Subject: Small FPV quadcopters for our drone courses, tender in preparation

Hello,

Our public training board runs drone courses at eleven technical colleges. We need a small first-person-view quadcopter of the 3-inch propeller class, flown through video goggles. The trainees also repair them. We expect to order 300 a year and will award the tender largely on price. Our aim is 250 euros each, ready to fly, without battery, transmitter or goggles.

We already own the rest, so it has to work with these:
- four-cell lithium packs, 14.8 V, 650 mAh or more, up to 90 g, about 60 x 30 x 28 mm, with XT30 plugs
- 2.4 GHz transmitters and 5.8 GHz goggles
- USB-C set-up leads with plugs 25 mm long, used without taking the craft apart
- carrying cases with compartments 225 mm square and 90 mm deep, which must take it with its propellers on.

With a pack it must weigh less than 250 g, to stay in the lightest legal class. We want full thrust of at least five times the take-off weight, and three minutes of mixed flying on a 650 mAh pack. The pilot should be able to set the camera anywhere from level to 35 degrees up.

It flies in sports halls and, on dry days, outdoors from a landing mat, at 0 to 35 °C. Lessons go on next door, so please keep the noise down. The motors must stop when the instructor flips a switch, and when the radio link is lost.

Trainees will crash it. We would like the frame to survive a fast crash. Where it doesn't, each broken frame piece must be replaceable by itself, with hand tools and without soldering. The same goes for propellers, which we shall reorder as spares.

Kind regards,
Purchasing, Regional Training Board

## Design

**What 250 g and five times the weight ask of each rotor**

A 90 g pack leaves less than 160 g for the craft. The pieces come to 143 g, the leads to about 7 g, and the chips and solder on the two controllers to some 5 g. That makes 155 g, so it takes off at 245 g, or 2.40 N. Five times that is 12.0 N, 3.0 N a rotor; I aim for 3.3 N, 13.2 N in all. Hover needs only 0.60 N a rotor. The other cases are landing on one foot first, and crashes.

A 650 mAh pack holds 9.6 Wh. With 80% used, three minutes allow an average of 154 W, or at most 38 W a motor.

**Two crossed beams instead of one plate**

The usual layout is a flat X plate with the boards on top. An arm 5.2 mm wide and 1.5 mm thick in glass-epoxy (about 20 GPa) would bend 3.3 × 42.5³ / (3 × 20,000 × 1.46) = 2.9 mm at full thrust. A 3 mm plate cures that, but the boards still need a lid on posts, which carries nothing in flight.

So I let the lid work. A low beam carries two motors and a high beam, turned by 90 degrees, carries the other two. The board stack fills the 32 mm between them. Four braces tie each high motor pad to both low ones, which makes a flattened tetrahedron.

The high motors hang. If they stood upright, their blades would turn above the high beam and reach in to 24 mm from the centre, while the pack lies along that beam to 30 mm. Hanging, all four propellers run between the beams, within 2 mm of one plane.

The craft looks along the low beam. In an X layout the camera would sit between two arms, with no beam under its supports. The price is that the front propeller shows at the bottom of the picture when the camera is level.

**Keeping blades away from everything**

Each motor sits 62 mm from the centre, so neighbouring axes are 87.7 mm apart and 76 mm discs leave 11.7 mm between them. The braces step from low to high in that gap, about 5 mm from the blade tips. The cheeks that hold the camera stand on legs only 3.2 mm wide, 3.5 mm clear of the front blades, because the arms give on landing.

**Glass-epoxy plate, and what it can't promise**

Carbon plate is about three times as stiff, but its price works against 250 euros. Phenolic laminate would be cheaper and save 6 g, but it breaks at some 100 MPa, which leaves next to nothing for a crash. I choose 1.5 mm glass-epoxy laminate, over three times as strong, for all ten frame pieces. It also lets radio through, and leads lying on it can't short.

In flight it holds. A high arm left to itself sees 3.3 × 42.5 = 140 N mm on 1.95 mm³, or 72 MPa, against some 340 MPa. The braces pass part of this to the low beam, whose necks lie only 17 mm from its motors. If a low arm took its neighbour's whole thrust as well, its neck would see 73 MPa. Landing on one foot first isn't worked out yet, neither the arm's stress nor its give toward the legs. A fast crash is another matter, and I can't count on the frame surviving it.

At 3,000 frame pieces a year a router suits better than dies. It asks for flat outlines and inside corners that a 1 mm cutter can reach, or that it or a 0.8 mm drill can relieve. The pieces join by tongues in slots, each drawn home by an M1.4 screw and a nut pushed into a window. There are sixteen such joints, and any brace or cheek comes off alone.

**Eight blades for a quiet 3.3 N**

For a given blade, thrust goes with the number of blades and the square of the speed. Eight blades should give 3.3 N at 25,000 rpm, with the tips at 99 m/s. Three would need about 1.6 times the speed, and be louder.

At 25,000 rpm (2,618 rad/s), 36 mN m is 95 W at the shaft. Ideal flow through this disc needs 57 W for 3.3 N, so the propeller must reach an efficiency of 0.6, which is plausible. Each 0.3 g blade pulls 0.0003 × 0.023 × 2618² = 47 N on about 6 mm² of root, or 8 MPa. Bending by the thrust adds about 3.3 / 8 × 21 / 1.5 = 6 MPa, which is still easy for polycarbonate. Both hands are injection moulded, and the spares help to pay for the two moulds.

**Motors and their current**

I buy outrunners with a 16 mm stator, 3,700 rpm per volt. They give 60 / (2π × 3700) = 2.58 mN m per ampere, so the peak takes 14 A. The lasting 8 A gives 21 mN m at about 19,000 rpm, or 41 W at the shaft, so an average draw of 38 W stays within it. The propeller sits directly on the 3 mm shaft, which runs in two 3 × 6 × 2.5 mm ball bearings. There is no reducer.

Unloaded on 14.8 V the motor would reach 55,000 rpm, so the flight controller trims the duty and holds 25,000 rpm. The four draw about 490 W at the peak, or 33 A from the pack. The XT30 plug carries 20 A lasting and 40 A peak; a sagging pack's 37 A comes close, so the peak must be measured.

**A stack that can be soldered and plugged**

From below come the speed controller, the flight controller and a bought two-board video transmitter, on a 25.5 mm square. The first two sit on silicone grommets with steel sleeves inside, so tightening the posts can't crush the grommets.

The hanging motors arrive after the stack is built. The speed controller therefore has wings that put their pads clear of the boards above. A window in the low beam lets air reach its underside.

The USB-C socket hangs under the flight controller and faces forward. The front motor is 35 mm from its mouth, which leaves about 10 mm for the cable's bend behind a 25 mm plug.

**Leads that stay out of the blades**

The low motors' leads lie on the arms and the high motors' run under them, tied with cord. The two 14 AWG battery leads are tied to a rear cheek, which takes the pull on the plug. The receiver's antenna sits in the front of the camera cage and the video antenna on a rear cheek.

The camera cage overhangs the front propeller. That motor's leads therefore have a slack loop under the speed controller. To change the propeller, you undo two screws and draw the motor 25 mm forward.

**Order of assembly**

The upright motors go on the low beam, then the stack, the receiver and the front propeller. The high beam is built up separately with its motors, cheeks and camera, lowered on the posts and screwed down. Its motor leads are soldered, the braces swing in from outside, and the other propellers follow. Buzzer, video antenna, battery strap and plug come last.

**Check against the brief**

- Case, 225 × 225 × 90 mm: met, with 200 mm over the blade tips and 81 mm over the strap.
- Below 250 g: not shown until the finished craft is weighed; the estimate is 155 + 90 = 245 g. Only 5 g are left for the fuse and for any thicker plate. The EU's lightest class, C0, also limits level speed to 19 m/s, which still has to be provided for.
- Five times the weight: 13.2 / 2.40 = 5.5 by calculation; to be tested.
- Three minutes: to be tested.
- Camera, level to 35 degrees: met, to 40, where the case meets a cable tie.
- Radio: the bands match, but the buyer must still name the transmitters' protocol and the goggles' video system.
- USB leads: met, with a 25 mm plug in the 35 mm before the front motor.
- Packs: voltage and plug met. The peak asks 37 / 0.65 = 57 C of a 650 mAh pack, so I have to ask the buyer for the packs' rating. With its 30 mm side across the beam, a pack and two layers of strap would take 33 of the 34 mm between the buzzer and the video antenna, and the rear cheeks' tops stand almost 2 mm nearer, so it would lack about 1 mm. The pack is therefore strapped on with its 28 mm side across the beam, which takes 31 of the 32 mm there; the fit is to be tested.
- Stop by switch and on lost link: provided; to be tested. There is no stop button on the craft.
- Noise: to be tested.
- 0 to 35 °C: to be tested. The speed controller may lose about 7 W at lasting current and would overheat in still air, so it depends on the propellers' wash. The blades end outside the board, so the air that reaches it has to be worked out, and a heat sink added if that falls short.
- Surviving a fast crash: missed. Nothing shows yet that 1.5 mm of glass-epoxy is enough. Crash tests have to settle its thickness, and each tenth of a millimetre more costs 1.6 g, and euros.
- Replacing pieces without soldering: met, though cut cords and foam tape must be renewed. The low beam is the slowest, since the stack must come off it.
- 250 euros: not costed; parts, moulds and labour must be, before the tender.

Some other weak spots stay open. The motor winding is fast for four cells, which costs current and heat; a slower one should be chosen, down to 3,700 × 8.7 / 13.2 = 2,440 rpm per volt. Room at the small frame nuts is tight, which calls for a trial repair. Thread lock on the side screws may attack the camera's ABS case and needs a trial; if it does, screws with a nylon patch must replace them.

The battery line has no fuse, which I can't accept: a lead crushed in a crash could start a fire. The red lead needs a fuse that carries the peak, which grows from 33 A to 37 A as the pack sags to 13.2 V, and blows on a short; its rating has to be worked out and tested.

The model that follows doesn't have the fuse yet, and the thickness of its frame isn't settled. Both hold up its release. Weight and price then have to be worked out again.

design.py (build123d, millimetres) builds the pieces and their assembly, and ends with product, the parts list, where each made piece names the folder of its shop programs. Its other words: bodies: what moves as one, the first standing still; joins: how the copies of a body hold; joints: a tree, each at 0 in the pose drawn; holds_by: the pair that keeps a setting, or hand, or load; flexible: thin and springy; stops: copies that meet at the end of a range; cables: drawn only; order: each copy with the way it comes from, and how far; show: about six seconds of the product at work; in_place: wound, tied or threaded where it sits; carries: the load of its use; yearly: how many are made in a year; spec: the ratings, loads, sizes and flows of such a product; drives: what moves each axis; tools: tool points with their payload; balances: it walks, flies, swims or balances. Part 1 of 2:

FILE: design.py
"""The craft looks toward -y. The low beam lies along y and carries two upright motors, the high beam
lies along x and carries two hanging ones, so that all four propellers run between the beams."""
import math

from build123d import *


# ---------------------------------------------------------------- frame
PLATE = 1.5
REACH = 62  # centre to each motor
LOW_Z = 5  # underside of the low beam; the craft stands on the ends of its braces
GAP = 32  # clear between the beams
LOW_TOP = LOW_Z + PLATE
HIGH_Z = LOW_TOP + GAP
HIGH_TOP = HIGH_Z + PLATE
ARM = 2.6  # half the width of an arm
BAY = 20  # camera bay, between the cheeks
STACK = 25.5  # square pattern of the board stack
M2_CLEAR = 2.2

# Frame joint: a tongue in a slot, drawn home at 0.03 N m by an M1.4 screw with a captive washer, and a nut in a window.
SLOT_L, SLOT_W = 6.9, 1.7  # 0.2 of play each way
TONGUE_L, TONGUE_H = 6.7, 1.2  # 0.3 short of the far face, so that the washer seats on the plate
TONGUE_LEAD, TONGUE_LAND = 0.6, 0.55  # slant on a brace's tongue, which swings into its slot, and where it begins
SCREW_WAY = 1.5
NUT_SEAT, NUT_ROOM, NUT_WAY = 0.8, 1.8, 2.96  # shoulder to nut, height and width of its window; the nut is pushed in, and stays
RELIEF = 0.55  # corner reliefs for the 1 mm cutter
DRILLED_RELIEF = 0.4  # beside the nut's seat and the tongue's root, where a cutter would take the bearing faces away
SEAT_W, ROOT_RELIEF_AT = 2.7, (0.37, 0.14)  # the flat under the nut, and a relief's centre from the tongue's root
WASHER_D, WASHER_T = 3.8, 0.3

# Motor pad: corners (outward from the motor, across, radius) of one half.
PAD = [(-12.5, ARM, 12), (-4.8, 7.5, 4), (2.6, 6.5, 4), (3.9, 11.2, 1.5), (7.3, 14.6, 2), (17.2, 4.7, 8)]
PAD_BORE, PAD_EYE, PAD_EYE_AT = 5, 4.5, 9.5
MOTOR_PCD, MOTOR_SLOT = 12, 0.6  # four M2 on a 12 mm circle
BRACE_AT = 9  # a brace's screw, outward from the motor and across
# Middle of each beam: corners (along, across, radius) of one quarter.
LOW_WAIST = [(14.6, 15.3, 3), (17.6, 13.6, 3), (30.5, 13.6, 5), (41.5, ARM, 9)]
LOW_VENT = 17  # cooling window under the speed controller
HIGH_WAIST = [(BAY / 2, 29, 0.6), (BAY / 2, 16.8, 1), (13.8, 15.6, 3), (18, 10, 6), (18, ARM, 1.5)]
STRAP_WINDOW = [(9, 8, 3), (12.4, 3, 1.1), (15.2, 3, 1.1), (15.2, 8, 4), (10.2, 11.2, 2), (8.2, 15, 2)]
HIGH_VENT = (17.4, 10.4, 2)

# Brace: half its outline (along, up, radius) about its middle; the other half is the same, turned 180 degrees.
BRACE_RISE = GAP / 2 + PLATE  # middle to each shoulder
BRACE_SPAN = REACH / math.sqrt(2)  # middle to each screw
BRACE_OUT = (REACH + 2 * BRACE_AT) / math.sqrt(2)  # centre of the craft to its middle plane
BRACE = [(2.8, -11.3, 4.5), (39, -BRACE_RISE - LOW_Z, 6), (49, -BRACE_RISE - LOW_Z, 4), (49, -BRACE_RISE, 0),
         (38.6, -BRACE_RISE, 0), (38.2, -18.4, 0.6), (5.7, -7.5, 2)]

# Cheeks: corners (away from the centre, height, radius).
HEAD_AT, FOOT_AT = 23.1, 26  # screws into the high beam and up through the low beam
LEG_BACK, LEG_FRONT = 18.5, 21.7  # 3.5 clear of the blade tips, for the arms' give on landing
LEG = [(18, 41.6, 0.8), (18, 38, 2), (LEG_BACK, 35.8, 3), (LEG_BACK, LOW_TOP, 0), (31.3, LOW_TOP, 0), (31.3, 7.6, 1), (LEG_FRONT, 16.4, 5)]
CAGE = [(LEG_FRONT, 29, 8), (29.5, 36.2, 6), (37.5, 36.6, 8), (50.4, 41.2, 2), (57.6, 32.3, 2.3), (61.8, 35.8, 2.3),
        (53, 46, 25), (48.6, 56, 20), (48.4, 65.9, 2.4), (43.2, 65.8, 2.4), (44.4, 52.6, 1.5), (33.3, 47.6, 1.2), (33, 44.8, 1), (27, 41.6, 5)]
TAIL_END, TAIL_NOTCH, ANTENNA_CORD_Z = 28.2, (0.6, 2.4), (32.9, 36.9)  # notches that keep the antenna's two hitches in place
TAIL = [(LEG_FRONT, 27.4, 2), (TAIL_END, 30.4, 1.5), (TAIL_END, 41.6, 2.5)]  # the rear cheek's lower part is like the front one's
CAGE_SPACER_AT, DIPOLE_AT, CAMERA_AT = (45.9, 63.3), (58.5, 36), (42.3, 45.6)
DIPOLE_HOLE = 1.4  # snug on the dipole's insulation
CHEEK_HOLES = [(36.1, 45.6, 2), (41.6, 48.4, 1.8), (46.9, 47.4, 1.4)]
CHEEK_SLOTS = [(*CAMERA_AT, 1.8), (37.4, 43, 1.6), (38.5, 40, 2.7), (44, 42.8, 2.7)]  # centre and travel; all slant alike
CHEEK_SLOT_W, CHEEK_SLANT = 2.1, 22
SPACER_D, SPACER_THREAD = 4, 6

# ---------------------------------------------------------------- motor, heights from its mounting face
BELL_D, BELL_RIM, BELL_SEAM, BELL_TOP, PROP_SEAT = 21, 4.6, 11.2, 13.6, 14
BELL_WINDOWS = 6
SHAFT_D, SHAFT_TAIL, SHAFT_TIP = 3, 0.5, 26
BASE_H, BASE_BOSS, TUBE_D, TUBE_TOP = 3, 3.8, 7.2, 10.6
STATOR_D, STATOR_Z, STATOR_H, TEETH, TOOTH_W = 16, 5.6, 5, 9, 1.5  # nine teeth and twelve magnets
POLES, AIR_GAP, RING_BORE = 12, 0.25, 19.4
BEARING_D, BEARING_W, BEARING_Z = 6, 2.5, (2, 8.1)  # MR63ZZ
LEAD_D, LEAD_PITCH, LEAD_Z, SLEEVE_END = 1.5, 1.55, 1.2, 15
KV, RATED_A, PEAK_A, TOP_RPM = 3700, 8, 14, 25000  # the propeller takes the peak current at the top speed, which the flight controller holds as its limit

# ---------------------------------------------------------------- propeller
PROP_D, BLADES, HUB_D, HUB_H, HUB_DRAFT = 76, 8, 11.5, 6, 0.6
HUB_BORE, HUB_MOUTH = SHAFT_D, 3.6  # reamed: it pushes on the shaft without play
HUB_CORE_AT, HUB_CORE_D, HUB_CORE_H = 3.6, 1.7, 4.6  # cored from below
# An aerofoil with a full afterbody, like the NACA 16 series; its rounded trailing edge is 0.4 thick, for the mould to fill
AEROFOIL = [(0, 0.36), (0.15, 1.3), (0.7, 1.3), (1, 0.66)]  # control points (along the chord, thickness), from trailing to leading edge
BLADE_TAIL, BLADE_NOSE, ROOT_FILLET = 0.15, 0.4, 0.6
# radius; leading edge (ahead, height); trailing edge (ahead, height); thickness; camber
BLADE = [(4.5, 1.2, 4.8, -0.7, 1.3, 1.6, 0), (10, 2.6, 4.95, -1.4, 1.2, 1.3, 0.2), (16, 4.5, 4.95, -1.8, 1.3, 1.15, 0.35),
         (24, 5.7, 4.9, -2.3, 1.6, 1.1, 0.35), (31, 5.5, 4.8, -3, 1.8, 1.1, 0.35), (38.5, 3.7, 4.4, -4, 2.1, 1.1, 0.25)]

# ---------------------------------------------------------------- board stack, from below
POST_D, FOOT_POST, MID_POST, VIDEO_SPACER = 4, 3, 5.5, 4
GROMMET_D, GROMMET_NECK, GROMMET_H, GROMMET_SQUEEZE = 4.8, 3.5, 6.5, 0.3  # height as fitted; free, it is so much longer
FLANGE = 1.7  # a grommet's short side; the long sides meet between the two boards
STACK_SLEEVE_D, STACK_SLEEVE_BORE = 2.5, 2.1  # through each pair of grommets: the mid post is tightened on it
BOARD_T, VIDEO_T, BOARD_W, BOARD_R = 1.6, 1, 31, 2.7
ESC_W, ESC_L = 32, 34.4
ESC_WING, ESC_TAB, ESC_TAIL = (18.4, -9, 3), 21.4, (-0.4, 9.4, 23.8)  # for the hanging motors' pads, the battery's and the socket
PHASE_AT, WING_PHASE_AT = 15.6, 16.8  # the hanging motors are soldered last, so their pads lie clear of the boards above
PHASE_PITCH, PHASE_SHIFT, PHASE_HOLE = 4, 3, 1.2  # each motor's three pads lie on its own side
BATTERY_PADS, BATTERY_HOLE = [(18.6, 6.4), (18.6, 13.6)], 2.8  # sealed with silicone after soldering
CAN_D, CAN_L, CAN_AT, CAN_PITCH, CAN_LEG, CAN_HOLE = 8, 12, (-5.5, 18.2), 3.5, 0.6, 0.8  # bulk capacitor, on the low beam between the rear cheeks
CAN_PADS = [(CAN_AT[0] + side * CAN_PITCH / 2, PHASE_AT) for side in (-1, 1)]
BUZZER_PADS, BUZZER_HOLE = [(-9.3, -14.2), (-7.8, -14.2), (-6.3, -14.2)], 0.6
USB_AT, USB_BODY = (1.2, 3.4 - BOARD_W / 2), (8.94, 7.3, 3.26)  # USB Type-C; it faces the front motor, so it takes a plug up to 30 long
ESC_Z = LOW_TOP + FOOT_POST + FLANGE
FC_Z = LOW_TOP + FOOT_POST + 2 * GROMMET_H - FLANGE - BOARD_T
MID_Z = LOW_TOP + FOOT_POST + 2 * GROMMET_H
RADIO_Z = MID_Z + MID_POST
VIDEO_Z = RADIO_Z + VIDEO_T + VIDEO_SPACER
TOP_POST = HIGH_Z - VIDEO_Z - VIDEO_T
# JST SH sockets: x, y on the board, the way the mouth points, on top or not.
ESC_SOCKET, FC_ESC_SOCKET, FC_VIDEO_SOCKET, FC_RADIO_SOCKET = (4.5, 20.4, 90, True), (-4.6, 12.2, 90, True), (5.5, 12.2, 90, True), (-12.2, -4.8, 180, False)
SOCKET_BACK, SOCKET_MOUTH, SOCKET_H, PLUG_END, PLUG_GRIP = -1.7, 2.55, 2.9, 4.4, 0.04

# ---------------------------------------------------------------- fittings
CAMERA_TILT, CAMERA_W, CAMERA_H, CAMERA_BACK, CAMERA_FACE, LENS_D, LENS_FRONT = 24, 14, 16, -6.1, 2, 8.8, 9.2
CAMERA_THREAD = 5
CAMERA_END = 40  # up or down, where the case's back meets the buzzer's tie
BUZZER, BUZZER_AT, BUZZER_PAD = (19.6, 17, 6.7), -23.1, (13, 12, 1)
RECEIVER, RECEIVER_AT, RECEIVER_PAD = (11, 18, 3.8), -28.7, (4, 11, 2.5)
ANTENNA_D, ANTENNA_HEAD, STALK_D, STALK_L = 16.5, 10, 4.2, 23
ANTENNA_FOOT, ANTENNA_LEAN = (-BAY / 2 - PLATE - STALK_D / 2, 26.6, 31.5), (-3.5, -4.5)
DIPOLE_D, DIPOLE_ENDS, DIPOLE_T = 1.45, (-25, 22), 5
CORD, ARM_CORD_AT, RECEIVER_CORD_AT, LEAD_CORD_Z = 0.5, 24.5, 24, 35.3
WIRE, COAX = 0.8, 1.1  # 28 AWG, and the antennas' cable
COAX_CORD_Z, LEG_CORD_Z = 17, (18.8, 30)  # the dipole's cable is tied to the left leg under and over the blades
CAMERA_LEADS_AT = -22.5  # where they cross under the high beam, inside the buzzer's tie
SLACK_AT, SLACK_R = (3, -3), 6  # a loop of the front motor's leads under the speed controller: it pays out 30

# Battery strap: the turns that it takes, from the sewn end on, as (forward, height, radius of its middle; + turns left).
STRAP_W, STRAP_T = 15, 1.5
STRAP_PLY = STRAP_T + 0.02  # from one layer to the next
HOOK_T, HOOK_ENDS = 0.8, (180, 58)  # hook tape on the tail, closed on the strap's own pile between these angles
STITCH, STITCH_Z, THREAD = (11, 9.5), 50.5, 0.4  # the box and cross that closes the eye
STRAP_EYE, STRAP_NOSE, STRAP_FOLD = (11.4, 61), (15, 66.7), 1.5 * STRAP_PLY
STRAP_LEG, STRAP_BACK, STRAP_CROWN = 10, (-5, 58, 17.2), (-4.5, 61, 16.5)
STRAP_TURNS = [(STRAP_LEG + STRAP_PLY, 43, 0), (STRAP_LEG + STRAP_PLY + 4, 55.5, -4), (*STRAP_EYE, STRAP_FOLD), (STRAP_LEG - 4, 55.5, -4),
               (STRAP_LEG - STRAP_FOLD, HIGH_Z - STRAP_T / 2 + STRAP_FOLD, -STRAP_FOLD), (-7.6, HIGH_Z - STRAP_T / 2 + 6, -6),
               (*STRAP_BACK[:2], -STRAP_BACK[2]), (*STRAP_CROWN[:2], -STRAP_CROWN[2]), (*STRAP_NOSE, STRAP_FOLD),
               *[(x, z, r + STRAP_PLY + HOOK_T) for x, z, r in (STRAP_CROWN, STRAP_BACK)], (-23.8, 52, 0)]
BUCKLE_WIRE, BUCKLE_BEND, BUCKLE_W, BUCKLE_GAP = 2, 2.4, 19, 0.2
BUCKLE_H = round(math.dist(STRAP_EYE, STRAP_NOSE) - 1, 1)

UP = (Align.CENTER, Align.CENTER, Align.MIN)
DOWN = (Align.CENTER, Align.CENTER, Align.MAX)


# ================================================================ sketches that several pieces share
def rounded(corners):
    """A polygon of (x, y, radius) corners."""
    with BuildSketch(mode=Mode.PRIVATE) as shape:
        with BuildLine():
            Polyline([c[:2] for c in corners], close=True)
        make_face()
        for x, y, radius in corners:
            if radius:
                fillet(shape.vertices().sort_by_distance((x, y, 0))[0], radius)
    face = shape.face()
    return face if face.normal_at().Z > 0 else -face


def both_ways(quarter):
    """All the corners of an outline that is symmetric about x and y."""
    half = quarter + [(x, -y, r) for x, y, r in reversed(quarter)]
    return half + [(-x, -y, r) for x, y, r in half]


def slot():
    """The slot for a tongue, along x, with a relief in each corner."""
    with BuildSketch(mode=Mode.PRIVATE) as shape:
        Rectangle(SLOT_L, SLOT_W)
        with GridLocations(SLOT_L - 2 * RELIEF, SLOT_W, 2, 2):
            Circle(RELIEF)
    return shape.sketch


def tongue(lead=0):
    """A tongue that stands toward -y from a shoulder on the x axis."""
    half = TONGUE_L / 2
    return rounded([(-half, 0, 0), (-half, -TONGUE_H, 0.3), (half - lead, -TONGUE_H, 0.3), *([(half, -TONGUE_LAND, 0)] if lead else []), (half, 0, 0)])


def nut_window():
    """What is cut away at a tongue: the screw's way, the nut's window, and the reliefs."""
    with BuildSketch(mode=Mode.PRIVATE) as shape:
        Rectangle(SCREW_WAY, 2 * (TONGUE_H + 0.2))
        half, low, top = NUT_WAY / 2, NUT_SEAT + DRILLED_RELIEF, NUT_SEAT + NUT_ROOM
        add(rounded([(-half, low, 0), (half, low, 0), (half, top, RELIEF), (-half, top, RELIEF)]))
        with Locations((0, low)):
            SlotCenterToCenter(SEAT_W, 2 * DRILLED_RELIEF)
        with Locations(*[(side * (TONGUE_L / 2 + ROOT_RELIEF_AT[0]), -ROOT_RELIEF_AT[1]) for side in (-1, 1)]):
            Circle(DRILLED_RELIEF)
    return shape.sketch


def beam_outline(waist):
    """A beam along x with both its motor pads."""
    with BuildSketch(mode=Mode.PRIVATE) as shape:
        add(rounded(both_ways(waist + [(REACH + a, b, r) for a, b, r in PAD])))
        with GridLocations(STACK, STACK, 2, 2):
            Circle(M2_CLEAR / 2, mode=Mode.SUBTRACT)
        with PolarLocations(REACH, 2):
            Circle(PAD_BORE / 2, mode=Mode.SUBTRACT)
            with Locations((PAD_EYE_AT, 0)):
                Circle(PAD_EYE / 2, mode=Mode.SUBTRACT)
            with PolarLocations((MOTOR_PCD - MOTOR_SLOT) / 2, 4, 45):
                SlotCenterToCenter(MOTOR_SLOT, M2_CLEAR, mode=Mode.SUBTRACT)
            with Locations(*[Location((BRACE_AT, side * BRACE_AT), -side * 45) for side in (1, -1)]):
                add(slot(), mode=Mode.SUBTRACT)
    return shape.sketch


def cheek_outline(top):
    """A cheek with its foot's tongue and the slot for the high beam."""
    with BuildSketch(mode=Mode.PRIVATE) as shape:
        add(rounded(LEG + top))
        with Locations((FOOT_AT, LOW_TOP)):
            add(tongue())
            add(nut_window(), mode=Mode.SUBTRACT)
        with Locations((HEAD_AT, HIGH_Z + PLATE / 2)):
            add(slot(), mode=Mode.SUBTRACT)
    return shape.sketch


def make_low_beam():
    with BuildPart() as beam:
        with BuildSketch():
            add(beam_outline(LOW_WAIST))
            RectangleRounded(LOW_VENT, LOW_VENT, 4, mode=Mode.SUBTRACT)
            with GridLocations(2 * FOOT_AT, BAY + PLATE, 2, 2):
                add(slot(), mode=Mode.SUBTRACT)
        extrude(amount=PLATE)
    return beam.part


HEAD_JOINTS = [Location((side * BAY / 2, end * HEAD_AT), side * 90) for end in (-1, 1) for side in (-1, 1)]


def make_high_beam():
    with BuildPart() as beam:
        with BuildSketch():
            add(beam_outline(HIGH_WAIST))
            RectangleRounded(*HIGH_VENT, mode=Mode.SUBTRACT)
            with PolarLocations(0, 2):  # the strap's windows
                add(rounded(STRAP_WINDOW + [(-x, y, r) for x, y, r in reversed(STRAP_WINDOW)]), mode=Mode.SUBTRACT)
            with Locations(*HEAD_JOINTS):
                add(tongue())
                add(nut_window(), mode=Mode.SUBTRACT)
        extrude(amount=PLATE)
    return beam.part


BRACE_JOINTS = [Location((BRACE_SPAN, -BRACE_RISE), 180), Location((-BRACE_SPAN, BRACE_RISE), 0)]


def make_brace():
    with BuildPart() as brace:
        with BuildSketch():
            add(rounded(BRACE + [(-x, -y, r) for x, y, r in BRACE]))
            with Locations(*BRACE_JOINTS):
                add(tongue(TONGUE_LEAD))
                add(nut_window(), mode=Mode.SUBTRACT)
        extrude(amount=PLATE)
    return brace.part


def make_camera_cheek():
    with BuildPart() as cheek:
        with BuildSketch():
            add(cheek_outline(CAGE))
            for x, y, d in CHEEK_HOLES + [(*CAGE_SPACER_AT, M2_CLEAR), (*DIPOLE_AT, DIPOLE_HOLE)]:
                with Locations((x, y)):
                    Circle(d / 2, mode=Mode.SUBTRACT)
            for x, y, travel in CHEEK_SLOTS:
                with Locations((x, y)):
                    SlotCenterToCenter(travel, CHEEK_SLOT_W, CHEEK_SLANT, mode=Mode.SUBTRACT)
        extrude(amount=PLATE)
    return cheek.part


def make_rear_cheek():
    with BuildPart() as cheek:
        with BuildSketch():
            add(cheek_outline(TAIL))
            with Locations(*[(TAIL_END, z) for z in ANTENNA_CORD_Z]):
                SlotOverall(TAIL_NOTCH[1], 2 * TAIL_NOTCH[0], 90, mode=Mode.SUBTRACT)
        extrude(amount=PLATE)
    return cheek.part


# ================================================================ turned pieces
POST_CHAMFER = 0.3


def post(length, bore):
    with BuildPart() as part:
        Cylinder(POST_D / 2, length, align=UP)
        chamfer(part.edges().filter_by(GeomType.CIRCLE), POST_CHAMFER)
        Cylinder(bore / 2, length, align=UP, mode=Mode.SUBTRACT)
    return part.part


def make_foot_post():
    return post(FOOT_POST, 2)  # knurled, M2 through: the nut of a stack screw


def make_mid_post():
    return post(MID_POST, 2)  # knurled, M2 through: the upper and the lower stack screw meet in it


def make_video_spacer():
    return post(VIDEO_SPACER, M2_CLEAR)


def make_cage_spacer():
    """Knurled, and tapped M2 from both ends."""
    with BuildPart() as spacer:
        Cylinder(SPACER_D / 2, BAY, align=UP)
        chamfer(spacer.edges().filter_by(GeomType.CIRCLE), POST_CHAMFER)
        Cylinder(0.8, BAY, align=UP, mode=Mode.SUBTRACT)
        with Locations((0, 0, 0), (0, 0, BAY - SPACER_THREAD)):
            Cylinder(1, SPACER_THREAD, align=UP, mode=Mode.SUBTRACT)
    return spacer.part


# ================================================================ propellers
def blade_curve(row, hand, side):
    """Control points across a blade, from trailing to leading edge: side 1 its back, -1 its face, 0 its middle."""
    x, y1, z1, y0, z0, thick, camber = row
    tail, chord = Vector(x, hand * y0, z0), Vector(0, hand * (y1 - y0), z1 - z0)
    across = Vector(0, -hand * (z1 - z0), y1 - y0).normalized()
    return [tail + chord * along + across * (side * share * thick / 2 + 6 * camber * min(along, 1 - along)) for along, share in AEROFOIL]


def blade_section(row, hand):
    back, face = blade_curve(row, hand, 1), blade_curve(row, hand, -1)
    beyond = lambda end, inner, length: end + (end - inner).normalized() * 4 / 3 * length
    nose = [back[3], beyond(back[3], back[2], BLADE_NOSE), beyond(face[3], face[2], BLADE_NOSE), face[3]]
    tail = [face[0], beyond(face[0], face[1], BLADE_TAIL), beyond(back[0], back[1], BLADE_TAIL), back[0]]
    return Face(Wire([Edge.make_bezier(*points) for points in (back, nose, face[::-1], tail)]))


def propeller(hand):
    """hand 1 turns anticlockwise seen from above, -1 clockwise; both blow downward."""
    with BuildPart() as blade:
        loft([blade_section(row, hand) for row in BLADE])
        Cylinder(PROP_D / 2, HUB_H, align=UP, rotation=(0, 0, 180), mode=Mode.INTERSECT)
    with BuildPart() as prop:
        Cone(HUB_D / 2, HUB_D / 2 - HUB_H * math.tan(math.radians(HUB_DRAFT)), HUB_H, align=UP, rotation=(0, 0, hand * 26))  # its seam lies between two roots
        with PolarLocations(0, BLADES):
            add(blade.part)
        fillet([e for wire in prop.faces().filter_by(GeomType.CONE)[0].inner_wires() for e in wire.edges()], ROOT_FILLET)
        with Locations((0, 0, HUB_H)):
            CounterSinkHole(HUB_BORE / 2, HUB_MOUTH / 2, counter_sink_angle=90)
        with PolarLocations(HUB_CORE_AT, BLADES, 180 / BLADES):
            Cone(HUB_CORE_D / 2, HUB_CORE_D / 2 - 0.08, HUB_CORE_H, align=UP, mode=Mode.SUBTRACT)
        fillet(prop.faces().filter_by(Plane.XY).filter_by_position(Axis.Z, HUB_CORE_H - 0.1, HUB_CORE_H + 0.1).edges(), 0.4)
    return prop.part


def make_propeller_ccw():
    return propeller(1)


def make_propeller_cw():
    return propeller(-1)


# ================================================================ strap, buckle and pads
def strap_runs(turns=STRAP_TURNS):
    """The strap's straight runs, each from a point to a point; it turns between one and the next."""
    runs = []
    for (x0, y0, r0), (x1, y1, r1) in zip(turns, turns[1:]):
        way = math.atan2(y1 - y0, x1 - x0) - math.asin((r1 - r0) / math.hypot(x1 - x0, y1 - y0))
        left = Vector(-math.sin(way), math.cos(way))
        runs.append((Vector(x0, y0) - left * r0, Vector(x1, y1) - left * r1))
    return runs


def webbing(turns, thick, width):
    runs, edges = strap_runs(turns), []
    with BuildPart() as strap:
        with BuildSketch():
            with BuildLine():
                for side in (1, -1):
                    shifted = []
                    for a, b in runs:
                        way = (b - a).normalized()
                        aside = Vector(-way.Y, way.X) * side * thick / 2
                        shifted.append((a + aside, b + aside, way))
                        Line(a + aside, b + aside)
                    for (_, b, way), (a, _, _) in zip(shifted, shifted[1:]):
                        TangentArc(b, a, tangent=way)
                    edges.append((shifted[0][0], shifted[-1][1]))
                for a, b in zip(*edges):
                    Line(a, b)
            make_face()
        extrude(amount=width / 2, both=True)
    return strap.part


def make_strap():
    """One length of webbing: sewn round the buckle, under the beam, through the buckle and back on itself."""
    return webbing(STRAP_TURNS, STRAP_T, STRAP_W)


def make_hook_tape():
    arcs = [(x, z, r + (STRAP_PLY + HOOK_T) / 2) for x, z, r in (STRAP_BACK, STRAP_CROWN)]
    start, end = (Vector(x, z) + Vector(r + 0.01, 0).rotate(Axis.Z, angle) for (x, z, r), angle in zip(arcs, HOOK_ENDS))
    return webbing([(start.X, start.Y, 0), *[(x, z, -r) for x, z, r in arcs], (end.X, end.Y, 0)], HOOK_T, STRAP_W - 1)


def make_stitching():
    """What shows of the lock stitch on one face of the strap."""
    width, height = STITCH
    with BuildPart() as thread:
        with BuildSketch():
            Rectangle(width, height)
            Rectangle(width - 2 * THREAD, height - 2 * THREAD, mode=Mode.SUBTRACT)
            for side in (-1, 1):
                Rectangle(math.hypot(width, height) - 2 * THREAD, THREAD, side * math.degrees(math.atan2(height, width)))
        extrude(amount=THREAD / 2)
    return thread.part


def make_buckle():
    """A loop of hard-drawn wire, brass plated; its ends meet inside the strap's sewn eye."""
    w, h, gap = BUCKLE_W / 2, BUCKLE_H, BUCKLE_GAP / 2
    with BuildPart() as buckle:
        with BuildLine() as path:
            FilletPolyline((gap, 0), (w, 0), (w, h), (-w, h), (-w, 0), (-gap, 0), radius=BUCKLE_BEND)
        with BuildSketch(Plane.YZ.offset(gap)):
            Circle(BUCKLE_WIRE / 2)
        sweep(path=path.line)
    return buckle.part


def pad(length, width, thick):
    with BuildPart() as part:
        with BuildSketch():
            RectangleRounded(length, width, 1)
        extrude(amount=thick)
    return part.part


def make_buzzer_pad():
    return pad(*BUZZER_PAD)  # lifts the buzzer over the cheeks' nuts


def make_receiver_pad():
    return pad(*RECEIVER_PAD)  # lifts the receiver over the motor leads


# ================================================================ circuit boards
def phase_pads(turn):
    """The three pads of the motor that lies toward this angle."""
    return [Vector(PHASE_AT if turn % 180 else WING_PHASE_AT, -PHASE_SHIFT + k * PHASE_PITCH).rotate(Axis.Z, turn) for k in (-1, 0, 1)]


_x, _y, (_wing, _from, _to), (_left, _right, _tail) = ESC_W / 2, ESC_L / 2, ESC_WING, ESC_TAIL
ESC_OUTLINE = [(-_x, -_y, 4), (_x, -_y, 4), (_x, _from, 1), (_wing, _from, 1), (_wing, _to, 1), (ESC_TAB, _to, 1.5), (ESC_TAB, _y, 2),
               (_right, _y, 1), (_right, _tail, 0.6), (_left, _tail, 0.6), (_left, _y, 1),
               (-_x, _y, 4), (-_x, -_from, 1), (-_wing, -_from, 1), (-_wing, -_to, 1), (-_x, -_to, 1)]


def make_speed_controller():
    with BuildPart() as board:
        with BuildSketch():
            add(rounded(ESC_OUTLINE))
            with GridLocations(STACK, STACK, 2, 2):
                Circle(GROMMET_NECK / 2, mode=Mode.SUBTRACT)
            with Locations(*[p for turn in range(0, 360, 90) for p in phase_pads(turn)]):
                Circle(PHASE_HOLE / 2, mode=Mode.SUBTRACT)
            with Locations(*BATTERY_PADS):
                Circle(BATTERY_HOLE / 2, mode=Mode.SUBTRACT)
            with Locations(*CAN_PADS):
                Circle(CAN_HOLE / 2, mode=Mode.SUBTRACT)
        extrude(amount=BOARD_T)
    return board.part


def make_flight_controller():
    with BuildPart() as board:
        with BuildSketch():
            RectangleRounded(BOARD_W, BOARD_W, BOARD_R)
            with GridLocations(STACK, STACK, 2, 2):
                Circle(GROMMET_NECK / 2, mode=Mode.SUBTRACT)
            with Locations(*BUZZER_PADS):
                Circle(BUZZER_HOLE / 2, mode=Mode.SUBTRACT)
        extrude(amount=BOARD_T)
    return board.part


# ================================================================ bought: the motor, its leads leaving toward -x
def ring(bore, outside, z0, z1):
    with BuildPart(mode=Mode.PRIVATE) as part:
        with Locations((0, 0, z0)):
            Cylinder(outside / 2, z1 - z0, align=UP)
            Cylinder(bore / 2, z1 - z0, align=UP, mode=Mode.SUBTRACT)
    return part.part


def turned(profile):
    """A solid of revolution from (radius, height) corners."""
    with BuildPart(mode=Mode.PRIVATE) as part:
        with BuildSketch(Plane.XZ):
            Polygon(*profile, align=None)
        revolve(axis=Axis.Z)
    return part.part


def make_motor_base():
    with BuildPart() as base:
        with BuildSketch():
            Circle(4.2)
            with PolarLocations(MOTOR_PCD / 4, 4, 45):
                SlotCenterToCenter(MOTOR_PCD / 2, BASE_BOSS)
        extrude(amount=BASE_H)
        Cylinder(TUBE_D / 2, TUBE_TOP, align=UP)
        Cylinder(4.1, STATOR_Z, align=UP)  # the stator's shoulder
        with BuildSketch(Plane.YZ.offset(-SLEEVE_END)):  # the sleeve over the leads
            with Locations((0, LEAD_Z)):
                SlotCenterToCenter(2 * LEAD_PITCH, 2 * LEAD_Z)
        extrude(amount=SLEEVE_END - 5.05)
        with BuildSketch(Plane.YZ.offset(-SLEEVE_END)):
            with Locations((0, LEAD_Z)):
                SlotCenterToCenter(2 * LEAD_PITCH, LEAD_D + 0.2)
        extrude(amount=SLEEVE_END - 4.3, mode=Mode.SUBTRACT)
        Cylinder(3.3, BEARING_Z[0], align=UP, mode=Mode.SUBTRACT)  # room for the clip
        Cylinder(2.6, TUBE_TOP, align=UP, mode=Mode.SUBTRACT)
        with Locations(*[(0, 0, z) for z in BEARING_Z]):
            Cylinder(BEARING_D / 2, BEARING_W, align=UP, mode=Mode.SUBTRACT)
        with PolarLocations(MOTOR_PCD / 2, 4, 45):
            Cylinder(1, BASE_H, align=UP, mode=Mode.SUBTRACT)
    return base.part


def make_stator_core():
    with BuildPart() as core:
        with BuildSketch(Plane.XY.offset(STATOR_Z)):
            Circle(STATOR_D / 2)
            Circle(7.35, mode=Mode.SUBTRACT)
            with PolarLocations(STATOR_D / 2, TEETH, 180 / TEETH):  # the slots' mouths
                Rectangle(2, 1.3, mode=Mode.SUBTRACT)
            with PolarLocations(6, TEETH):
                Rectangle(3.2, TOOTH_W)
            Circle(4.7)
            Circle(TUBE_D / 2, mode=Mode.SUBTRACT)
        extrude(amount=STATOR_H)
    return core.part


def make_winding():
    """Nine coils in delta, their links under the stator, and three tails to the leads."""
    with BuildPart() as coil:
        with BuildSketch(Plane.YZ.offset(4.85)):
            with Locations((0, STATOR_Z + STATOR_H / 2)):
                RectangleRounded(3.3, STATOR_H + 2.8, 1.4)
                Rectangle(TOOTH_W, STATOR_H, mode=Mode.SUBTRACT)
        extrude(amount=2.25)
    with BuildPart() as winding:
        with PolarLocations(0, TEETH):
            add(coil.part)
        add(ring(8.4, 11, STATOR_Z - 1.7, STATOR_Z - 0.9))
        with Locations(*[(-4.6, k * 0.9, LEAD_Z) for k in (-1, 0, 1)]):
            Cylinder(0.35, STATOR_Z - 1.3 - LEAD_Z, align=UP)
    return winding.part


def make_bearing_outer():
    return turned([(2.6, 0), (BEARING_D / 2, 0), (BEARING_D / 2, BEARING_W), (2.6, BEARING_W), (2.6, BEARING_W - 0.2), (2, BEARING_W - 0.2), (2, 0.2), (2.6, 0.2)])


def make_bearing_inner():
    return ring(SHAFT_D, 3.9, 0, BEARING_W)


def make_bell_cap():
    r = BELL_D / 2
    with BuildPart() as cap:
        add(turned([(SHAFT_D / 2, TUBE_TOP), (1.95, TUBE_TOP), (1.95, BELL_SEAM), (3.4, BELL_SEAM), (3.4, 12.5), (8.8, 12.5), (8.8, BELL_SEAM),
                    (r - 0.15, BELL_SEAM), (r, BELL_SEAM + 0.15), (r, BELL_TOP - 0.6), (r - 0.6, BELL_TOP), (4.8, BELL_TOP), (4.4, PROP_SEAT), (SHAFT_D / 2, PROP_SEAT)]))
        with BuildSketch(Plane.XY.offset(12)):
            with PolarLocations(0, BELL_WINDOWS):
                add(rounded([(4.9, -1.6, 1), (8.3, -3.9, 0.8), (9.5, 0, 9), (8.3, 3.9, 0.8), (4.9, 1.6, 1)]))
        extrude(amount=2, mode=Mode.SUBTRACT)
    return cap.part


def make_flux_ring():
    r = BELL_D / 2
    return turned([(8.7, BELL_RIM), (r - 0.2, BELL_RIM), (r, BELL_RIM + 0.2), (r, BELL_SEAM - 0.15), (r - 0.15, BELL_SEAM),
                   (RING_BORE / 2, BELL_SEAM), (RING_BORE / 2, BELL_RIM + 0.7), (8.7, BELL_RIM + 0.7)])


def make_magnet():
    inner = STATOR_D / 2 + AIR_GAP
    with BuildPart() as magnet:
        with BuildSketch(Plane.XZ):
            with Locations((inner, BELL_RIM + 0.7)):
                Rectangle(RING_BORE / 2 - inner, STATOR_H + 0.6, align=(Align.MIN, Align.MIN))
        revolve(axis=Axis.Z, revolution_arc=360 / POLES - 5)
    return magnet.part


CLIP_Z, CLIP_T, CLIP_GROOVE = 1.4, 0.6, 2.3  # DIN 6799 clip


def make_motor_shaft():
    r = SHAFT_D / 2
    return turned([(0, SHAFT_TAIL), (r - 0.3, SHAFT_TAIL), (r, SHAFT_TAIL + 0.3), (r, CLIP_Z - 0.05), (CLIP_GROOVE / 2, CLIP_Z - 0.05), (CLIP_GROOVE / 2, CLIP_Z + CLIP_T),
                   (r, CLIP_Z + CLIP_T), (r, SHAFT_TIP - 0.3), (r - 0.3, SHAFT_TIP), (0, SHAFT_TIP)])


def make_shaft_clip():
    with BuildPart() as clip:
        add(ring(CLIP_GROOVE, 4.8, CLIP_Z, CLIP_Z + CLIP_T))
        with Locations((2, 0, CLIP_Z)):
            Box(4, 1.9, CLIP_T, align=UP, mode=Mode.SUBTRACT)
    return clip.part


# ================================================================ bought: fasteners
def wafer_screw(length):
    """M2, with a flat head of 4 and a T6 hexalobular socket."""
    with BuildPart() as screw:
        add(turned([(0, -length), (0.8, -length), (1, 0.2 - length), (1, 0), (2, 0), (2, 0.65), (1.85, 0.8), (0, 0.8)]))
        with BuildSketch(Plane.XY.offset(0.8)):
            Circle(0.88)
            with PolarLocations(0.95, 6):
                Circle(0.32, mode=Mode.SUBTRACT)
        extrude(amount=-1, mode=Mode.SUBTRACT)
    return screw.part


def make_frame_screw():
    """M1.4 x 4, cross recess."""
    with BuildPart() as screw:
        add(turned([(0, -4), (0.55, -4), (0.7, -3.85), (0.7, 0), (1.25, 0), (1.25, 0.5), (0.9, 0.8), (0, 0.8)]))
        with BuildSketch(Plane.XY.offset(0.8)):
            Rectangle(1.4, 0.35)
            Rectangle(0.35, 1.4)
        extrude(amount=-0.5, mode=Mode.SUBTRACT)
    return screw.part


def make_frame_washer():
    return ring(SCREW_WAY, WASHER_D, 0, WASHER_T)


def make_frame_nut():
    """DIN 934 M1.4."""
    with BuildPart() as nut:
        with BuildSketch():
            RegularPolygon(1.5, 6, major_radius=False, rotation=30)
            Circle(0.7, mode=Mode.SUBTRACT)
        extrude(amount=1.2)
    return nut.part


PROP_NUT_H = 4.8


def make_prop_nut():
    """M3 flanged nut with a nylon insert."""
    with BuildPart() as nut:
        add(turned([(0, 0), (4, 0), (4, 0.6), (2.7, 1.2), (2.7, PROP_NUT_H - 0.6), (2.1, PROP_NUT_H), (0, PROP_NUT_H)]))
        with BuildSketch(Plane.XY.offset(0.6)):
            RegularPolygon(2.75, 6, major_radius=False)
        extrude(amount=2.7)
        Cylinder(SHAFT_D / 2, PROP_NUT_H, align=UP, mode=Mode.SUBTRACT)
    return nut.part


def make_top_post():
    with BuildPart() as part:
        with BuildSketch():
            RegularPolygon(POST_D / 2, 6, major_radius=False)
            Circle(M2_CLEAR / 2, mode=Mode.SUBTRACT)
        extrude(amount=TOP_POST)
    return part.part


def make_grommet():
    r, neck, bore, top = GROMMET_D / 2, GROMMET_NECK / 2, STACK_SLEEVE_D / 2, GROMMET_H + GROMMET_SQUEEZE
    return turned([(bore, 0), (r - 0.4, 0), (r, 0.4), (r, FLANGE), (neck, FLANGE), (neck, FLANGE + BOARD_T), (r, FLANGE + BOARD_T),
                   (r, top - 0.4), (r - 0.4, top), (bore, top)])


def make_stack_sleeve():
    return ring(STACK_SLEEVE_BORE, STACK_SLEEVE_D, 0, 2 * GROMMET_H)


# ================================================================ bought: electronics
def socket(pins):
    """JST SH side-entry socket, its mouth toward +x."""
    with BuildPart() as part:
        with Locations(((SOCKET_BACK + SOCKET_MOUTH) / 2, 0, 0)):
            Box(SOCKET_MOUTH - SOCKET_BACK, pins + 2, SOCKET_H, align=UP)
        with Locations((SOCKET_MOUTH, 0, SOCKET_H / 2)):
            Box(6, pins + 0.8, 1.9, mode=Mode.SUBTRACT)
    return part.part


def plug(pins):
    """JST SH plug, as it sits in its socket."""
    with BuildPart() as part:
        with Locations((SOCKET_MOUTH - 1.5, 0, SOCKET_H / 2)):
            Box(3, pins + 0.8 + PLUG_GRIP, 1.9 + PLUG_GRIP)
        with Locations(((SOCKET_MOUTH + PLUG_END) / 2, 0, SOCKET_H / 2)):
            Box(PLUG_END - SOCKET_MOUTH, pins + 1.8, 2.6)
    return part.part


def make_usb_socket():
    """USB Type-C receptacle, its mouth toward -y."""
    width, length, height = USB_BODY
    with BuildPart() as part:
        with BuildSketch(Plane.XZ):
            with Locations((0, height / 2)):
                RectangleRounded(width, height, 1.3)
        extrude(amount=length / 2, both=True)
        with BuildSketch(Plane.XZ.offset(length / 2)):
            with Locations((0, height / 2)):
                SlotOverall(8.34, 2.56)
                Rectangle(6.69, 0.7, mode=Mode.SUBTRACT)  # the tongue
        extrude(amount=-6.2, mode=Mode.SUBTRACT)
    return part.part


def make_bulk_capacitor():
    """It lies along y; its legs are bent up through the speed controller."""
    with BuildPart() as can:
        Cylinder(CAN_D / 2, CAN_L, rotation=(-90, 0, 0), align=UP)
        fillet(can.edges().filter_by(GeomType.CIRCLE), 0.5)
        for x, y in CAN_PADS:
            x, y = x - CAN_AT[0], y - CAN_AT[1]
            with BuildLine() as leg:
                FilletPolyline((x, 0.5, 0), (x, y, 0), (x, y, ESC_Z + BOARD_T + 0.5 - LOW_TOP - CAN_D / 2), radius=CAN_LEG)
            with BuildSketch(Plane.XZ.offset(-0.5)):
                with Locations((x, 0)):
                    Circle(CAN_LEG / 2)
            sweep(path=leg.line)
    return can.part


def video_board(chips):
    """A board of the video transmitter; chips are (x, y, length, width, height), below it if the height is negative."""
    with BuildPart() as board:
        with BuildSketch():
            RectangleRounded(BOARD_W - 1, BOARD_W - 1, 2.2)
            with GridLocations(STACK, STACK, 2, 2):
                Circle(M2_CLEAR / 2, mode=Mode.SUBTRACT)
        extrude(amount=VIDEO_T)
        for x, y, length, width, height in chips:
            with Locations((x, y, VIDEO_T if height > 0 else 0)):
                Box(length, width, abs(height), align=UP if height > 0 else DOWN)
    return board.part


def make_video_radio_board():
    return video_board([(0, -1, 18, 16, -2.2), (5.5, 13, 6, 3, -1.6), (-6, 12.8, 3, 3, -1.6), (-13, -6, 3.6, 8, -3.4), (9, 0, 3, 12, VIDEO_SPACER / 2), (-3, 2, 7, 7, 1), (-13, -8, 2, 3, 1.8), (-12.5, 3, 2.5, 6, 1.2)])


def make_video_processor_board():
    return video_board([(9, 0, 3, 12, -VIDEO_SPACER / 2), (0, -12.8, 9, 3, -1.6), (0, 0, 10, 10, 1.2), (-11.5, 5, 4, 4, 1.6), (-12.5, -2, 2, 1.3, 1.2), (-12.5, -6, 2, 3.2, 1.4), (11, 3, 4, 5, 1)])


def make_camera_case():
    """Looks along +x and tilts about y; its ears make it 20 wide."""
    with BuildPart() as case:
        with BuildSketch(Plane.YZ.offset(CAMERA_BACK)):
            RectangleRounded(CAMERA_W, CAMERA_H, 1.5)
        extrude(amount=CAMERA_FACE - CAMERA_BACK)
        with BuildSketch(Plane.XZ):
            with Locations((-2, 0)):
                RectangleRounded(8, 7, 2)
        extrude(amount=BAY / 2, both=True)
        with BuildSketch(Plane.YZ.offset(CAMERA_FACE)):
            Circle(5)
        extrude(amount=1)
        with BuildSketch(Plane.YZ.offset(CAMERA_BACK)):  # room for the sensor board
            Rectangle(CAMERA_W - 2, CAMERA_H - 2)
        extrude(amount=4, mode=Mode.SUBTRACT)
        with BuildSketch(Plane.YZ.offset(CAMERA_BACK)):
            Circle(3.5)
        extrude(amount=CAMERA_FACE + 1 - CAMERA_BACK, mode=Mode.SUBTRACT)
        with BuildSketch(Plane.YZ.offset(CAMERA_FACE)):  # the four screws that close it, sunk in its face
            with GridLocations(CAMERA_W - 3.6, CAMERA_H - 3.6, 2, 2):
                Circle(1.2)
                Circle(0.95, mode=Mode.SUBTRACT)
                Rectangle(1.2, 0.3)
                Rectangle(0.3, 1.2)
        extrude(amount=-0.5, mode=Mode.SUBTRACT)
        with GridLocations(0, BAY - CAMERA_THREAD, 1, 2):
            Cylinder(1, CAMERA_THREAD, rotation=(90, 0, 0), mode=Mode.SUBTRACT)
    return case.part


def make_camera_board():
    with BuildPart() as board:
        with Locations((CAMERA_BACK + 1, 0, 0)):
            Box(2, CAMERA_W - 2, CAMERA_H - 2)
        with Locations((CAMERA_BACK + 2.4, 0, 0)):
            Box(0.8, 6, 5)  # image sensor
    return board.part


def make_lens_barrel():
    r, z = LENS_D / 2, LENS_FRONT
    return turned([(2.4, -2), (3.5, -2), (3.5, 4.6), (r, 5), (r, z - 0.3), (r - 0.3, z), (3.5, z), (3.3, z - 0.6), (2.2, z - 0.4), (1.8, z - 0.7), (1.8, z - 2), (2.4, z - 2)])


def make_lens_glass():
    with BuildPart() as glass:
        with BuildSketch(Plane.XZ):
            with BuildLine():
                Polyline((0, LENS_FRONT - 0.3), (0, LENS_FRONT - 2), (1.8, LENS_FRONT - 2), (1.8, LENS_FRONT - 0.8))
                TangentArc((0, LENS_FRONT - 0.3), (1.8, LENS_FRONT - 0.8), tangent=(1, 0))
            make_face()
        revolve(axis=Axis.Z)
    return glass.part


def sleeve(width, length, height, wall, radius, through=False):
    """Shrink sleeve along y, open toward -y or at both ends."""
    with BuildPart() as part:
        Box(width, length, height, align=UP)
        fillet(part.edges().filter_by(Axis.Y) + ([] if through else part.edges().group_by(Axis.Y)[-1]), radius)
        with BuildSketch(Plane.XZ.offset(length / 2)):
            with Locations((0, height / 2)):
                RectangleRounded(width - 2 * wall, height - 2 * wall, radius - wall)
        extrude(amount=-length if through else radius - length, mode=Mode.SUBTRACT)
    return part.part


def make_buzzer_sleeve():
    return sleeve(*BUZZER, 0.4, 1.3)


def make_buzzer_works():
    """Cell, board, sounder and button."""
    width, length, height = BUZZER
    with BuildPart() as works:
        with Locations((0, -0.4, 0.4)):
            Box(width - 2.6, length - 1.8, 3.2, align=UP)
        with Locations((0, -0.4, 3.6)):
            Box(width - 0.8, length - 1.8, 0.8, align=UP)
        with Locations((-3, 1, 4.4)):
            Box(8.5, 8.5, height - 4.8, align=UP)
        with Locations((-4, -6.7, 4.4), (0.5, -6.7, 4.4), (5.5, -6.7, 4.4)):
            Box(3, 2.4, 1.5, align=UP)
    return works.part


def make_receiver_sleeve():
    return sleeve(*RECEIVER, 0.3, 0.9, through=True)


def make_receiver_board():
    width, length, height = RECEIVER
    with BuildPart() as board:
        with Locations((0, -0.3, 1.2)):
            Box(width - 0.6, length - 1.2, 1, align=UP)
        with Locations((0, 0, 0.3)):
            Box(5, 5, 0.9, align=UP)
        with Locations((0, 2, 2.2)):
            Box(4, 4, 0.9, align=UP)
        with Locations((2, -7, 2.2)):  # antenna socket
            Cylinder(1.1, 1.2, align=UP)
    return board.part


def make_video_antenna():
    r, s, top = ANTENNA_D / 2, STALK_D / 2, STALK_L + ANTENNA_HEAD
    with BuildPart() as antenna:
        add(turned([(0, 0), (s, 0), (s, STALK_L - 4), (3.1, STALK_L - 4), (3.2, STALK_L), (r - 0.2, STALK_L), (r, top - 1.4), (r - 0.2, top - 1.3), (r, top - 1.2), (r, top), (0, top)]))
        fillet(antenna.edges().filter_by(GeomType.CIRCLE).filter_by(lambda e: e.radius > r - 0.3 and min(abs(e.arc_center.Z - z) for z in (STALK_L, top)) < 0.01), 0.7)
    return antenna.part


def make_dipole_wire():
    with BuildPart() as wire:
        with Locations((sum(DIPOLE_ENDS) / 2, 0, 0)):
            Cylinder(DIPOLE_D / 2, DIPOLE_ENDS[1] - DIPOLE_ENDS[0], rotation=(0, 90, 0))
    return wire.part


def make_dipole_tee():
    with BuildPart() as tee:
        with Locations((DIPOLE_T, 0, 0)):
            Cylinder(1.6, BAY - 2 * DIPOLE_T, rotation=(0, 90, 0))
            Cylinder(1.35, 6, rotation=(-90, 0, 0), align=UP)
            Cylinder(DIPOLE_D / 2, BAY, rotation=(0, 90, 0), mode=Mode.SUBTRACT)
    return tee.part


XT30_L, XT30_PINS = 13, 5


def make_battery_plug():
    """XT30, its mouth toward +z."""
    with BuildPart() as housing:
        with BuildSketch():
            add(rounded([(-5.1, -2.6, 0.5), (5.1, -2.6, 2.5), (5.1, 2.6, 2.5), (-5.1, 2.6, 0.5)]))
        extrude(amount=XT30_L)
        with BuildSketch(Plane.XY.offset(XT30_L)):
            add(rounded([(-4.5, -2, 0.3), (4.5, -2, 1.9), (4.5, 2, 1.9), (-4.5, 2, 0.3)]))
        extrude(amount=-6, mode=Mode.SUBTRACT)
        with GridLocations(XT30_PINS, 0, 2, 1):
            Cylinder(1, XT30_L, align=UP, mode=Mode.SUBTRACT)
    return housing.part


def make_battery_pin():
    return turned([(0, -1.5), (1.5, -1.5), (1.5, 0), (1, 0), (1, XT30_L - 0.8), (0.6, XT30_L - 0.3), (0, XT30_L - 0.3)])

def make_plug_sleeve():
    """Shrunk over a pin's solder cup and the end of its lead."""
    return turned([(1.5, 0), (1.9, 0), (1.9, -1.2), (2.1, -1.8), (2.1, -5), (1.7, -5), (1.7, -1.5), (1.5, -1.5)])


INLINE, INLINE_Z = (5, 3.2, 7), 22.8


def make_inline_plug():
    """Both halves of the buzzer lead's 1.25 mm connector."""
    with BuildPart() as part:
        Box(*INLINE, align=UP)
        with Locations((0, 0, INLINE[2] - 1)):
            Box(INLINE[0] + 1.2, INLINE[1], 1, align=UP)
        with Locations((-INLINE[0] / 2, 0, 2)):
            Box(0.6, 1.2, 3.4, align=UP, mode=Mode.SUBTRACT)
    return part.part


def band(around, thick, width):
    """A band drawn tight round the corners (x, y) of a bundle."""
    with BuildPart(mode=Mode.PRIVATE) as part:
        with BuildSketch():
            bundle = rounded([(x, y, 0) for x, y in around])
            add(bundle)
            offset(amount=thick)
            add(bundle, mode=Mode.SUBTRACT)
        extrude(amount=width / 2, both=True)
    return part.part


def cord(around, width, knot, way):
    """Lacing cord round a bundle, with its knot and two cut ends pointing along way (degrees)."""
    with BuildPart() as part:
        add(band(around, CORD, width))
        with Locations(Location(knot, way)):
            with Locations((1.45, 0, 0)):
                Sphere(1.4, rotation=(20, 30, 0))
                for spread in (-35, 40):
                    Cylinder(0.55, 3.4, rotation=(0, 90 + spread, 0), align=UP)
    return part.part


def box_corners(x0, y0, x1, y1):
    return [(x0, y0), (x1, y0), (x1, y1), (x0, y1)]


def make_arm_cord():
    return cord(box_corners(-ARM, -2 * LEAD_Z + 0.3, ARM, PLATE), 2.6, (0, -2 * LEAD_Z + 0.3), -90)


def make_plug_cord():
    x, y = -BAY / 2, -LEG_BACK
    return cord([(x, -LEG_FRONT), (x, y + INLINE[1]), (x - INLINE[0], y + INLINE[1]), (x - INLINE[0], y), (x - PLATE, -LEG_FRONT)], 1.8, (x - INLINE[0], y + INLINE[1] / 2), 180)


def make_receiver_cord():
    """Round the receiver and the dipole's cable beside it; the front motor's leads slide under it."""
    side, low, top = RECEIVER[0] / 2, RECEIVER_PAD[2], RECEIVER_PAD[2] + RECEIVER[2]
    return cord([(-side, low), (side, low), (side + COAX, top - 2.6), (side + COAX, top - 1.6), (side, top), (-side, top)], 1, (side + COAX, top - 2.1), 0)


def make_coax_cord():
    """Round the right rear leg and the video antenna's cable, which lies on the edge away from the blades."""
    x, front = -BAY / 2, LEG_FRONT + 0.8
    return cord([(x, front), (x - PLATE, front), (x - PLATE, LEG_BACK - COAX), (x, LEG_BACK - COAX)], 2.4, (x - PLATE, (LEG_BACK + LEG_FRONT) / 2), 180)


def hitch(near, far, coax):
    """One turn of cord round the left cheek, from near to far, and round the dipole's cable on its inner face."""
    x = BAY / 2
    return band([(x, near), (x - COAX, coax - COAX / 2), (x - COAX, coax + COAX / 2), (x, far), (x + PLATE, far), (x + PLATE, near)], CORD, 1)


def make_low_hitch():
    return hitch(LEG_BACK, LEG_FRONT, LEG_BACK + COAX)


def make_high_hitch():
    return hitch(LEG_BACK, LEG_FRONT + 1.8, LEG_BACK + COAX)


def make_cheek_hitch():
    """Through the cheek's lowest slot and round its lower edge."""
    return hitch(-3.1, -0.8, -1.9)


def make_lead_cord():
    """Round both battery leads and the left rear cheek: it takes the pull on the plug and keeps the leads out of the blades."""
    return cord([(BAY / 2, LEG_BACK - 0.3), (17.3, 14), (19.8, 15), (19.8, 18), (17.4, 23.4), (BAY / 2 + PLATE, TAIL_END), (BAY / 2, TAIL_END)], 1.6, (19.8, 16.5), 0)


def make_antenna_cord():
    """Two hitches round the stalk and the right rear cheek, in its notches."""
    x, y, z = ANTENNA_FOOT
    over_y, over_x = (math.tan(math.radians(a)) for a in ANTENNA_LEAN)
    with BuildPart() as part:
        for height in ANTENNA_CORD_Z:
            centre = Vector(x + (height - z) * over_x, y - (height - z) * over_y)
            stalk = [tuple(centre + Vector(STALK_D / 2 + 0.1, 0).rotate(Axis.Z, a))[:2] for a in range(30, 240, 30)]
            notch, back = TAIL_END - TAIL_NOTCH[0], LEG[1][0] if height > LEG[2][1] else LEG_BACK
            with Locations((0, 0, height)):
                add(band([(-BAY / 2, back), (-BAY / 2, notch), (-BAY / 2 - PLATE, notch), *stalk, (-BAY / 2 - PLATE, back)], CORD, 1.2))
        with Locations((-BAY / 2 + CORD / 2, LEG_FRONT - 1.5, ANTENNA_CORD_Z[0])):  # the run from one to the other
            Box(CORD, 1.2, ANTENNA_CORD_Z[1] - ANTENNA_CORD_Z[0], align=UP)
    return part.part


def make_buzzer_tie():
    half, top, leads = BUZZER[1] / 2, PLATE + BUZZER_PAD[2] + BUZZER[2], BUZZER_AT - CAMERA_LEADS_AT
    with BuildPart() as tie:
        add(band([(-half, 0), (leads - 1.4, -WIRE), (leads + 1.4, -WIRE), (HIGH_WAIST[0][1] + BUZZER_AT, 0), (half, PLATE + BUZZER_PAD[2]), (half, top), (-half, top)], 0.9, 2.5))
        with Locations((half - 3.4, top + 2)):
            head = Box(5, 4, 4.7, mode=Mode.PRIVATE)
        add(head.fillet(0.9, head.edges()))
        with Locations((half - 3.4, top + 4)):
            Box(1.2, 1.6, 2.7, mode=Mode.SUBTRACT)
    return tie.part


# ================================================================ places
SIDES = {"front": -90, "right": 180, "rear": 90, "left": 0}  # the craft's own right and left
BLADE_ANGLES = {"front": -139.6, "right": -126.7, "rear": 143.6, "left": -81.6}
HANGING = ("right", "left")
CORNERS = [(x * STACK / 2, y * STACK / 2) for y in (-1, 1) for x in (-1, 1)]


def motor_place(side):
    return Rot(0, 0, SIDES[side]) * (Pos(REACH, 0, HIGH_Z) * Rot(180, 0, 0) if side in HANGING else Pos(REACH, 0, LOW_TOP))


def prop_place(side):
    centre = motor_place(side).position
    return Pos(centre.X, centre.Y, HIGH_Z - PROP_SEAT - HUB_H if side in HANGING else LOW_TOP + PROP_SEAT) * Rot(0, 0, BLADE_ANGLES[side])


def side_plane(x, end=-1):
    """An upright plane along the craft; its x points forward (end -1) or aft (1)."""
    return Plane((x, 0, 0), x_dir=(0, end, 0), z_dir=(end, 0, 0)).location


def brace_place(x, y):
    """The middle plane of the brace in that quarter; its x runs from the high pad to the low one."""
    along = Vector(-x, y, 0).normalized()
    return Plane(Vector(x, y, 0).normalized() * BRACE_OUT + Vector(0, 0, LOW_TOP + GAP / 2), x_dir=along, z_dir=along.cross(Vector(0, 0, 1))).location


def socket_place(at, board_z):
    x, y, way, on_top = at
    return Pos(x, y, board_z + BOARD_T * on_top) * Rot(0, 0, way) * Rot(0 if on_top else 180, 0, 0)


MOTORS = [motor_place(side) for side in SIDES]
QUARTERS = [(-1, -1), (1, -1), (1, 1), (-1, 1)]
BRACES = [brace_place(*q) for q in QUARTERS]
CHEEKS = [side_plane(side * (BAY + PLATE) / 2, end) for end in (-1, 1) for side in (-1, 1)]
CENTRED = Pos(0, 0, -PLATE / 2)
# Each frame joint, with z along its screw from the shoulder toward the head: high beam, cheeks' feet, braces.
JOINTS = [place * Rot(90, 0, 0) for place in [Pos(0, 0, HIGH_Z + PLATE / 2) * j for j in HEAD_JOINTS]
          + [c * Pos(FOOT_AT, LOW_TOP) for c in CHEEKS] + [b * j for b in BRACES for j in BRACE_JOINTS]]
CAMERA = Pos(0, -CAMERA_AT[0], CAMERA_AT[1]) * Rot(0, 0, -90) * Rot(0, -CAMERA_TILT, 0)
DIPOLE = Pos(0, -DIPOLE_AT[0], DIPOLE_AT[1]) * Rot(-8, 0, 0)
ANTENNA = Pos(*ANTENNA_FOOT) * Rot(*ANTENNA_LEAN, 0)
XT30 = Pos(5.6, 27.6, 59) * Rot(0, -54, 0)
BUCKLE = Plane((0, -(STRAP_EYE[0] + STRAP_NOSE[0]) / 2, (STRAP_EYE[1] + STRAP_NOSE[1]) / 2), x_dir=(1, 0, 0),
               z_dir=(0, STRAP_EYE[1] - STRAP_NOSE[1], STRAP_EYE[0] - STRAP_NOSE[0])).location * Pos(0, -BUCKLE_H / 2, 0)
SOCKETS_6 = [socket_place(ESC_SOCKET, ESC_Z), socket_place(FC_ESC_SOCKET, FC_Z)]
SOCKETS_4 = [socket_place(FC_RADIO_SOCKET, FC_Z), socket_place(FC_VIDEO_SOCKET, FC_Z)]
INLINE_AT = Pos(-(BAY + INLINE[0]) / 2, -LEG_BACK + INLINE[1] / 2, INLINE_Z)
BUZZER_PLACE = Pos(0, BUZZER_AT, HIGH_TOP + BUZZER_PAD[2])
RECEIVER_PLACE = Pos(0, RECEIVER_AT, LOW_TOP + RECEIVER_PAD[2])
CHEEK_HITCH = Plane((0, -CHEEK_SLOTS[2][0], CHEEK_SLOTS[2][1]), x_dir=(1, 0, 0), z_dir=(0, -1, 0)).location
STITCHES = [Pos(0, -STRAP_LEG - STRAP_PLY - STRAP_T / 2, STITCH_Z) * Rot(90, 0, 0), Pos(0, -STRAP_LEG + STRAP_T / 2, STITCH_Z) * Rot(-90, 0, 0)]


def outside_cheeks(at):
    return [Pos(side * (BAY / 2 + PLATE), -at[0], at[1]) * Rot(0, side * 90, 0) for side in (-1, 1)]


if __name__ == "__main__":
    brace, camera_cheek, rear_cheek = make_brace(), make_camera_cheek(), make_rear_cheek()
    ccw, cw, prop_nut = make_propeller_ccw(), make_propeller_cw(), make_prop_nut()
    base, core, winding, cap, flux_ring, magnet = make_motor_base(), make_stator_core(), make_winding(), make_bell_cap(), make_flux_ring(), make_magnet()
    shaft, clip, outer, inner = make_motor_shaft(), make_shaft_clip(), make_bearing_outer(), make_bearing_inner()
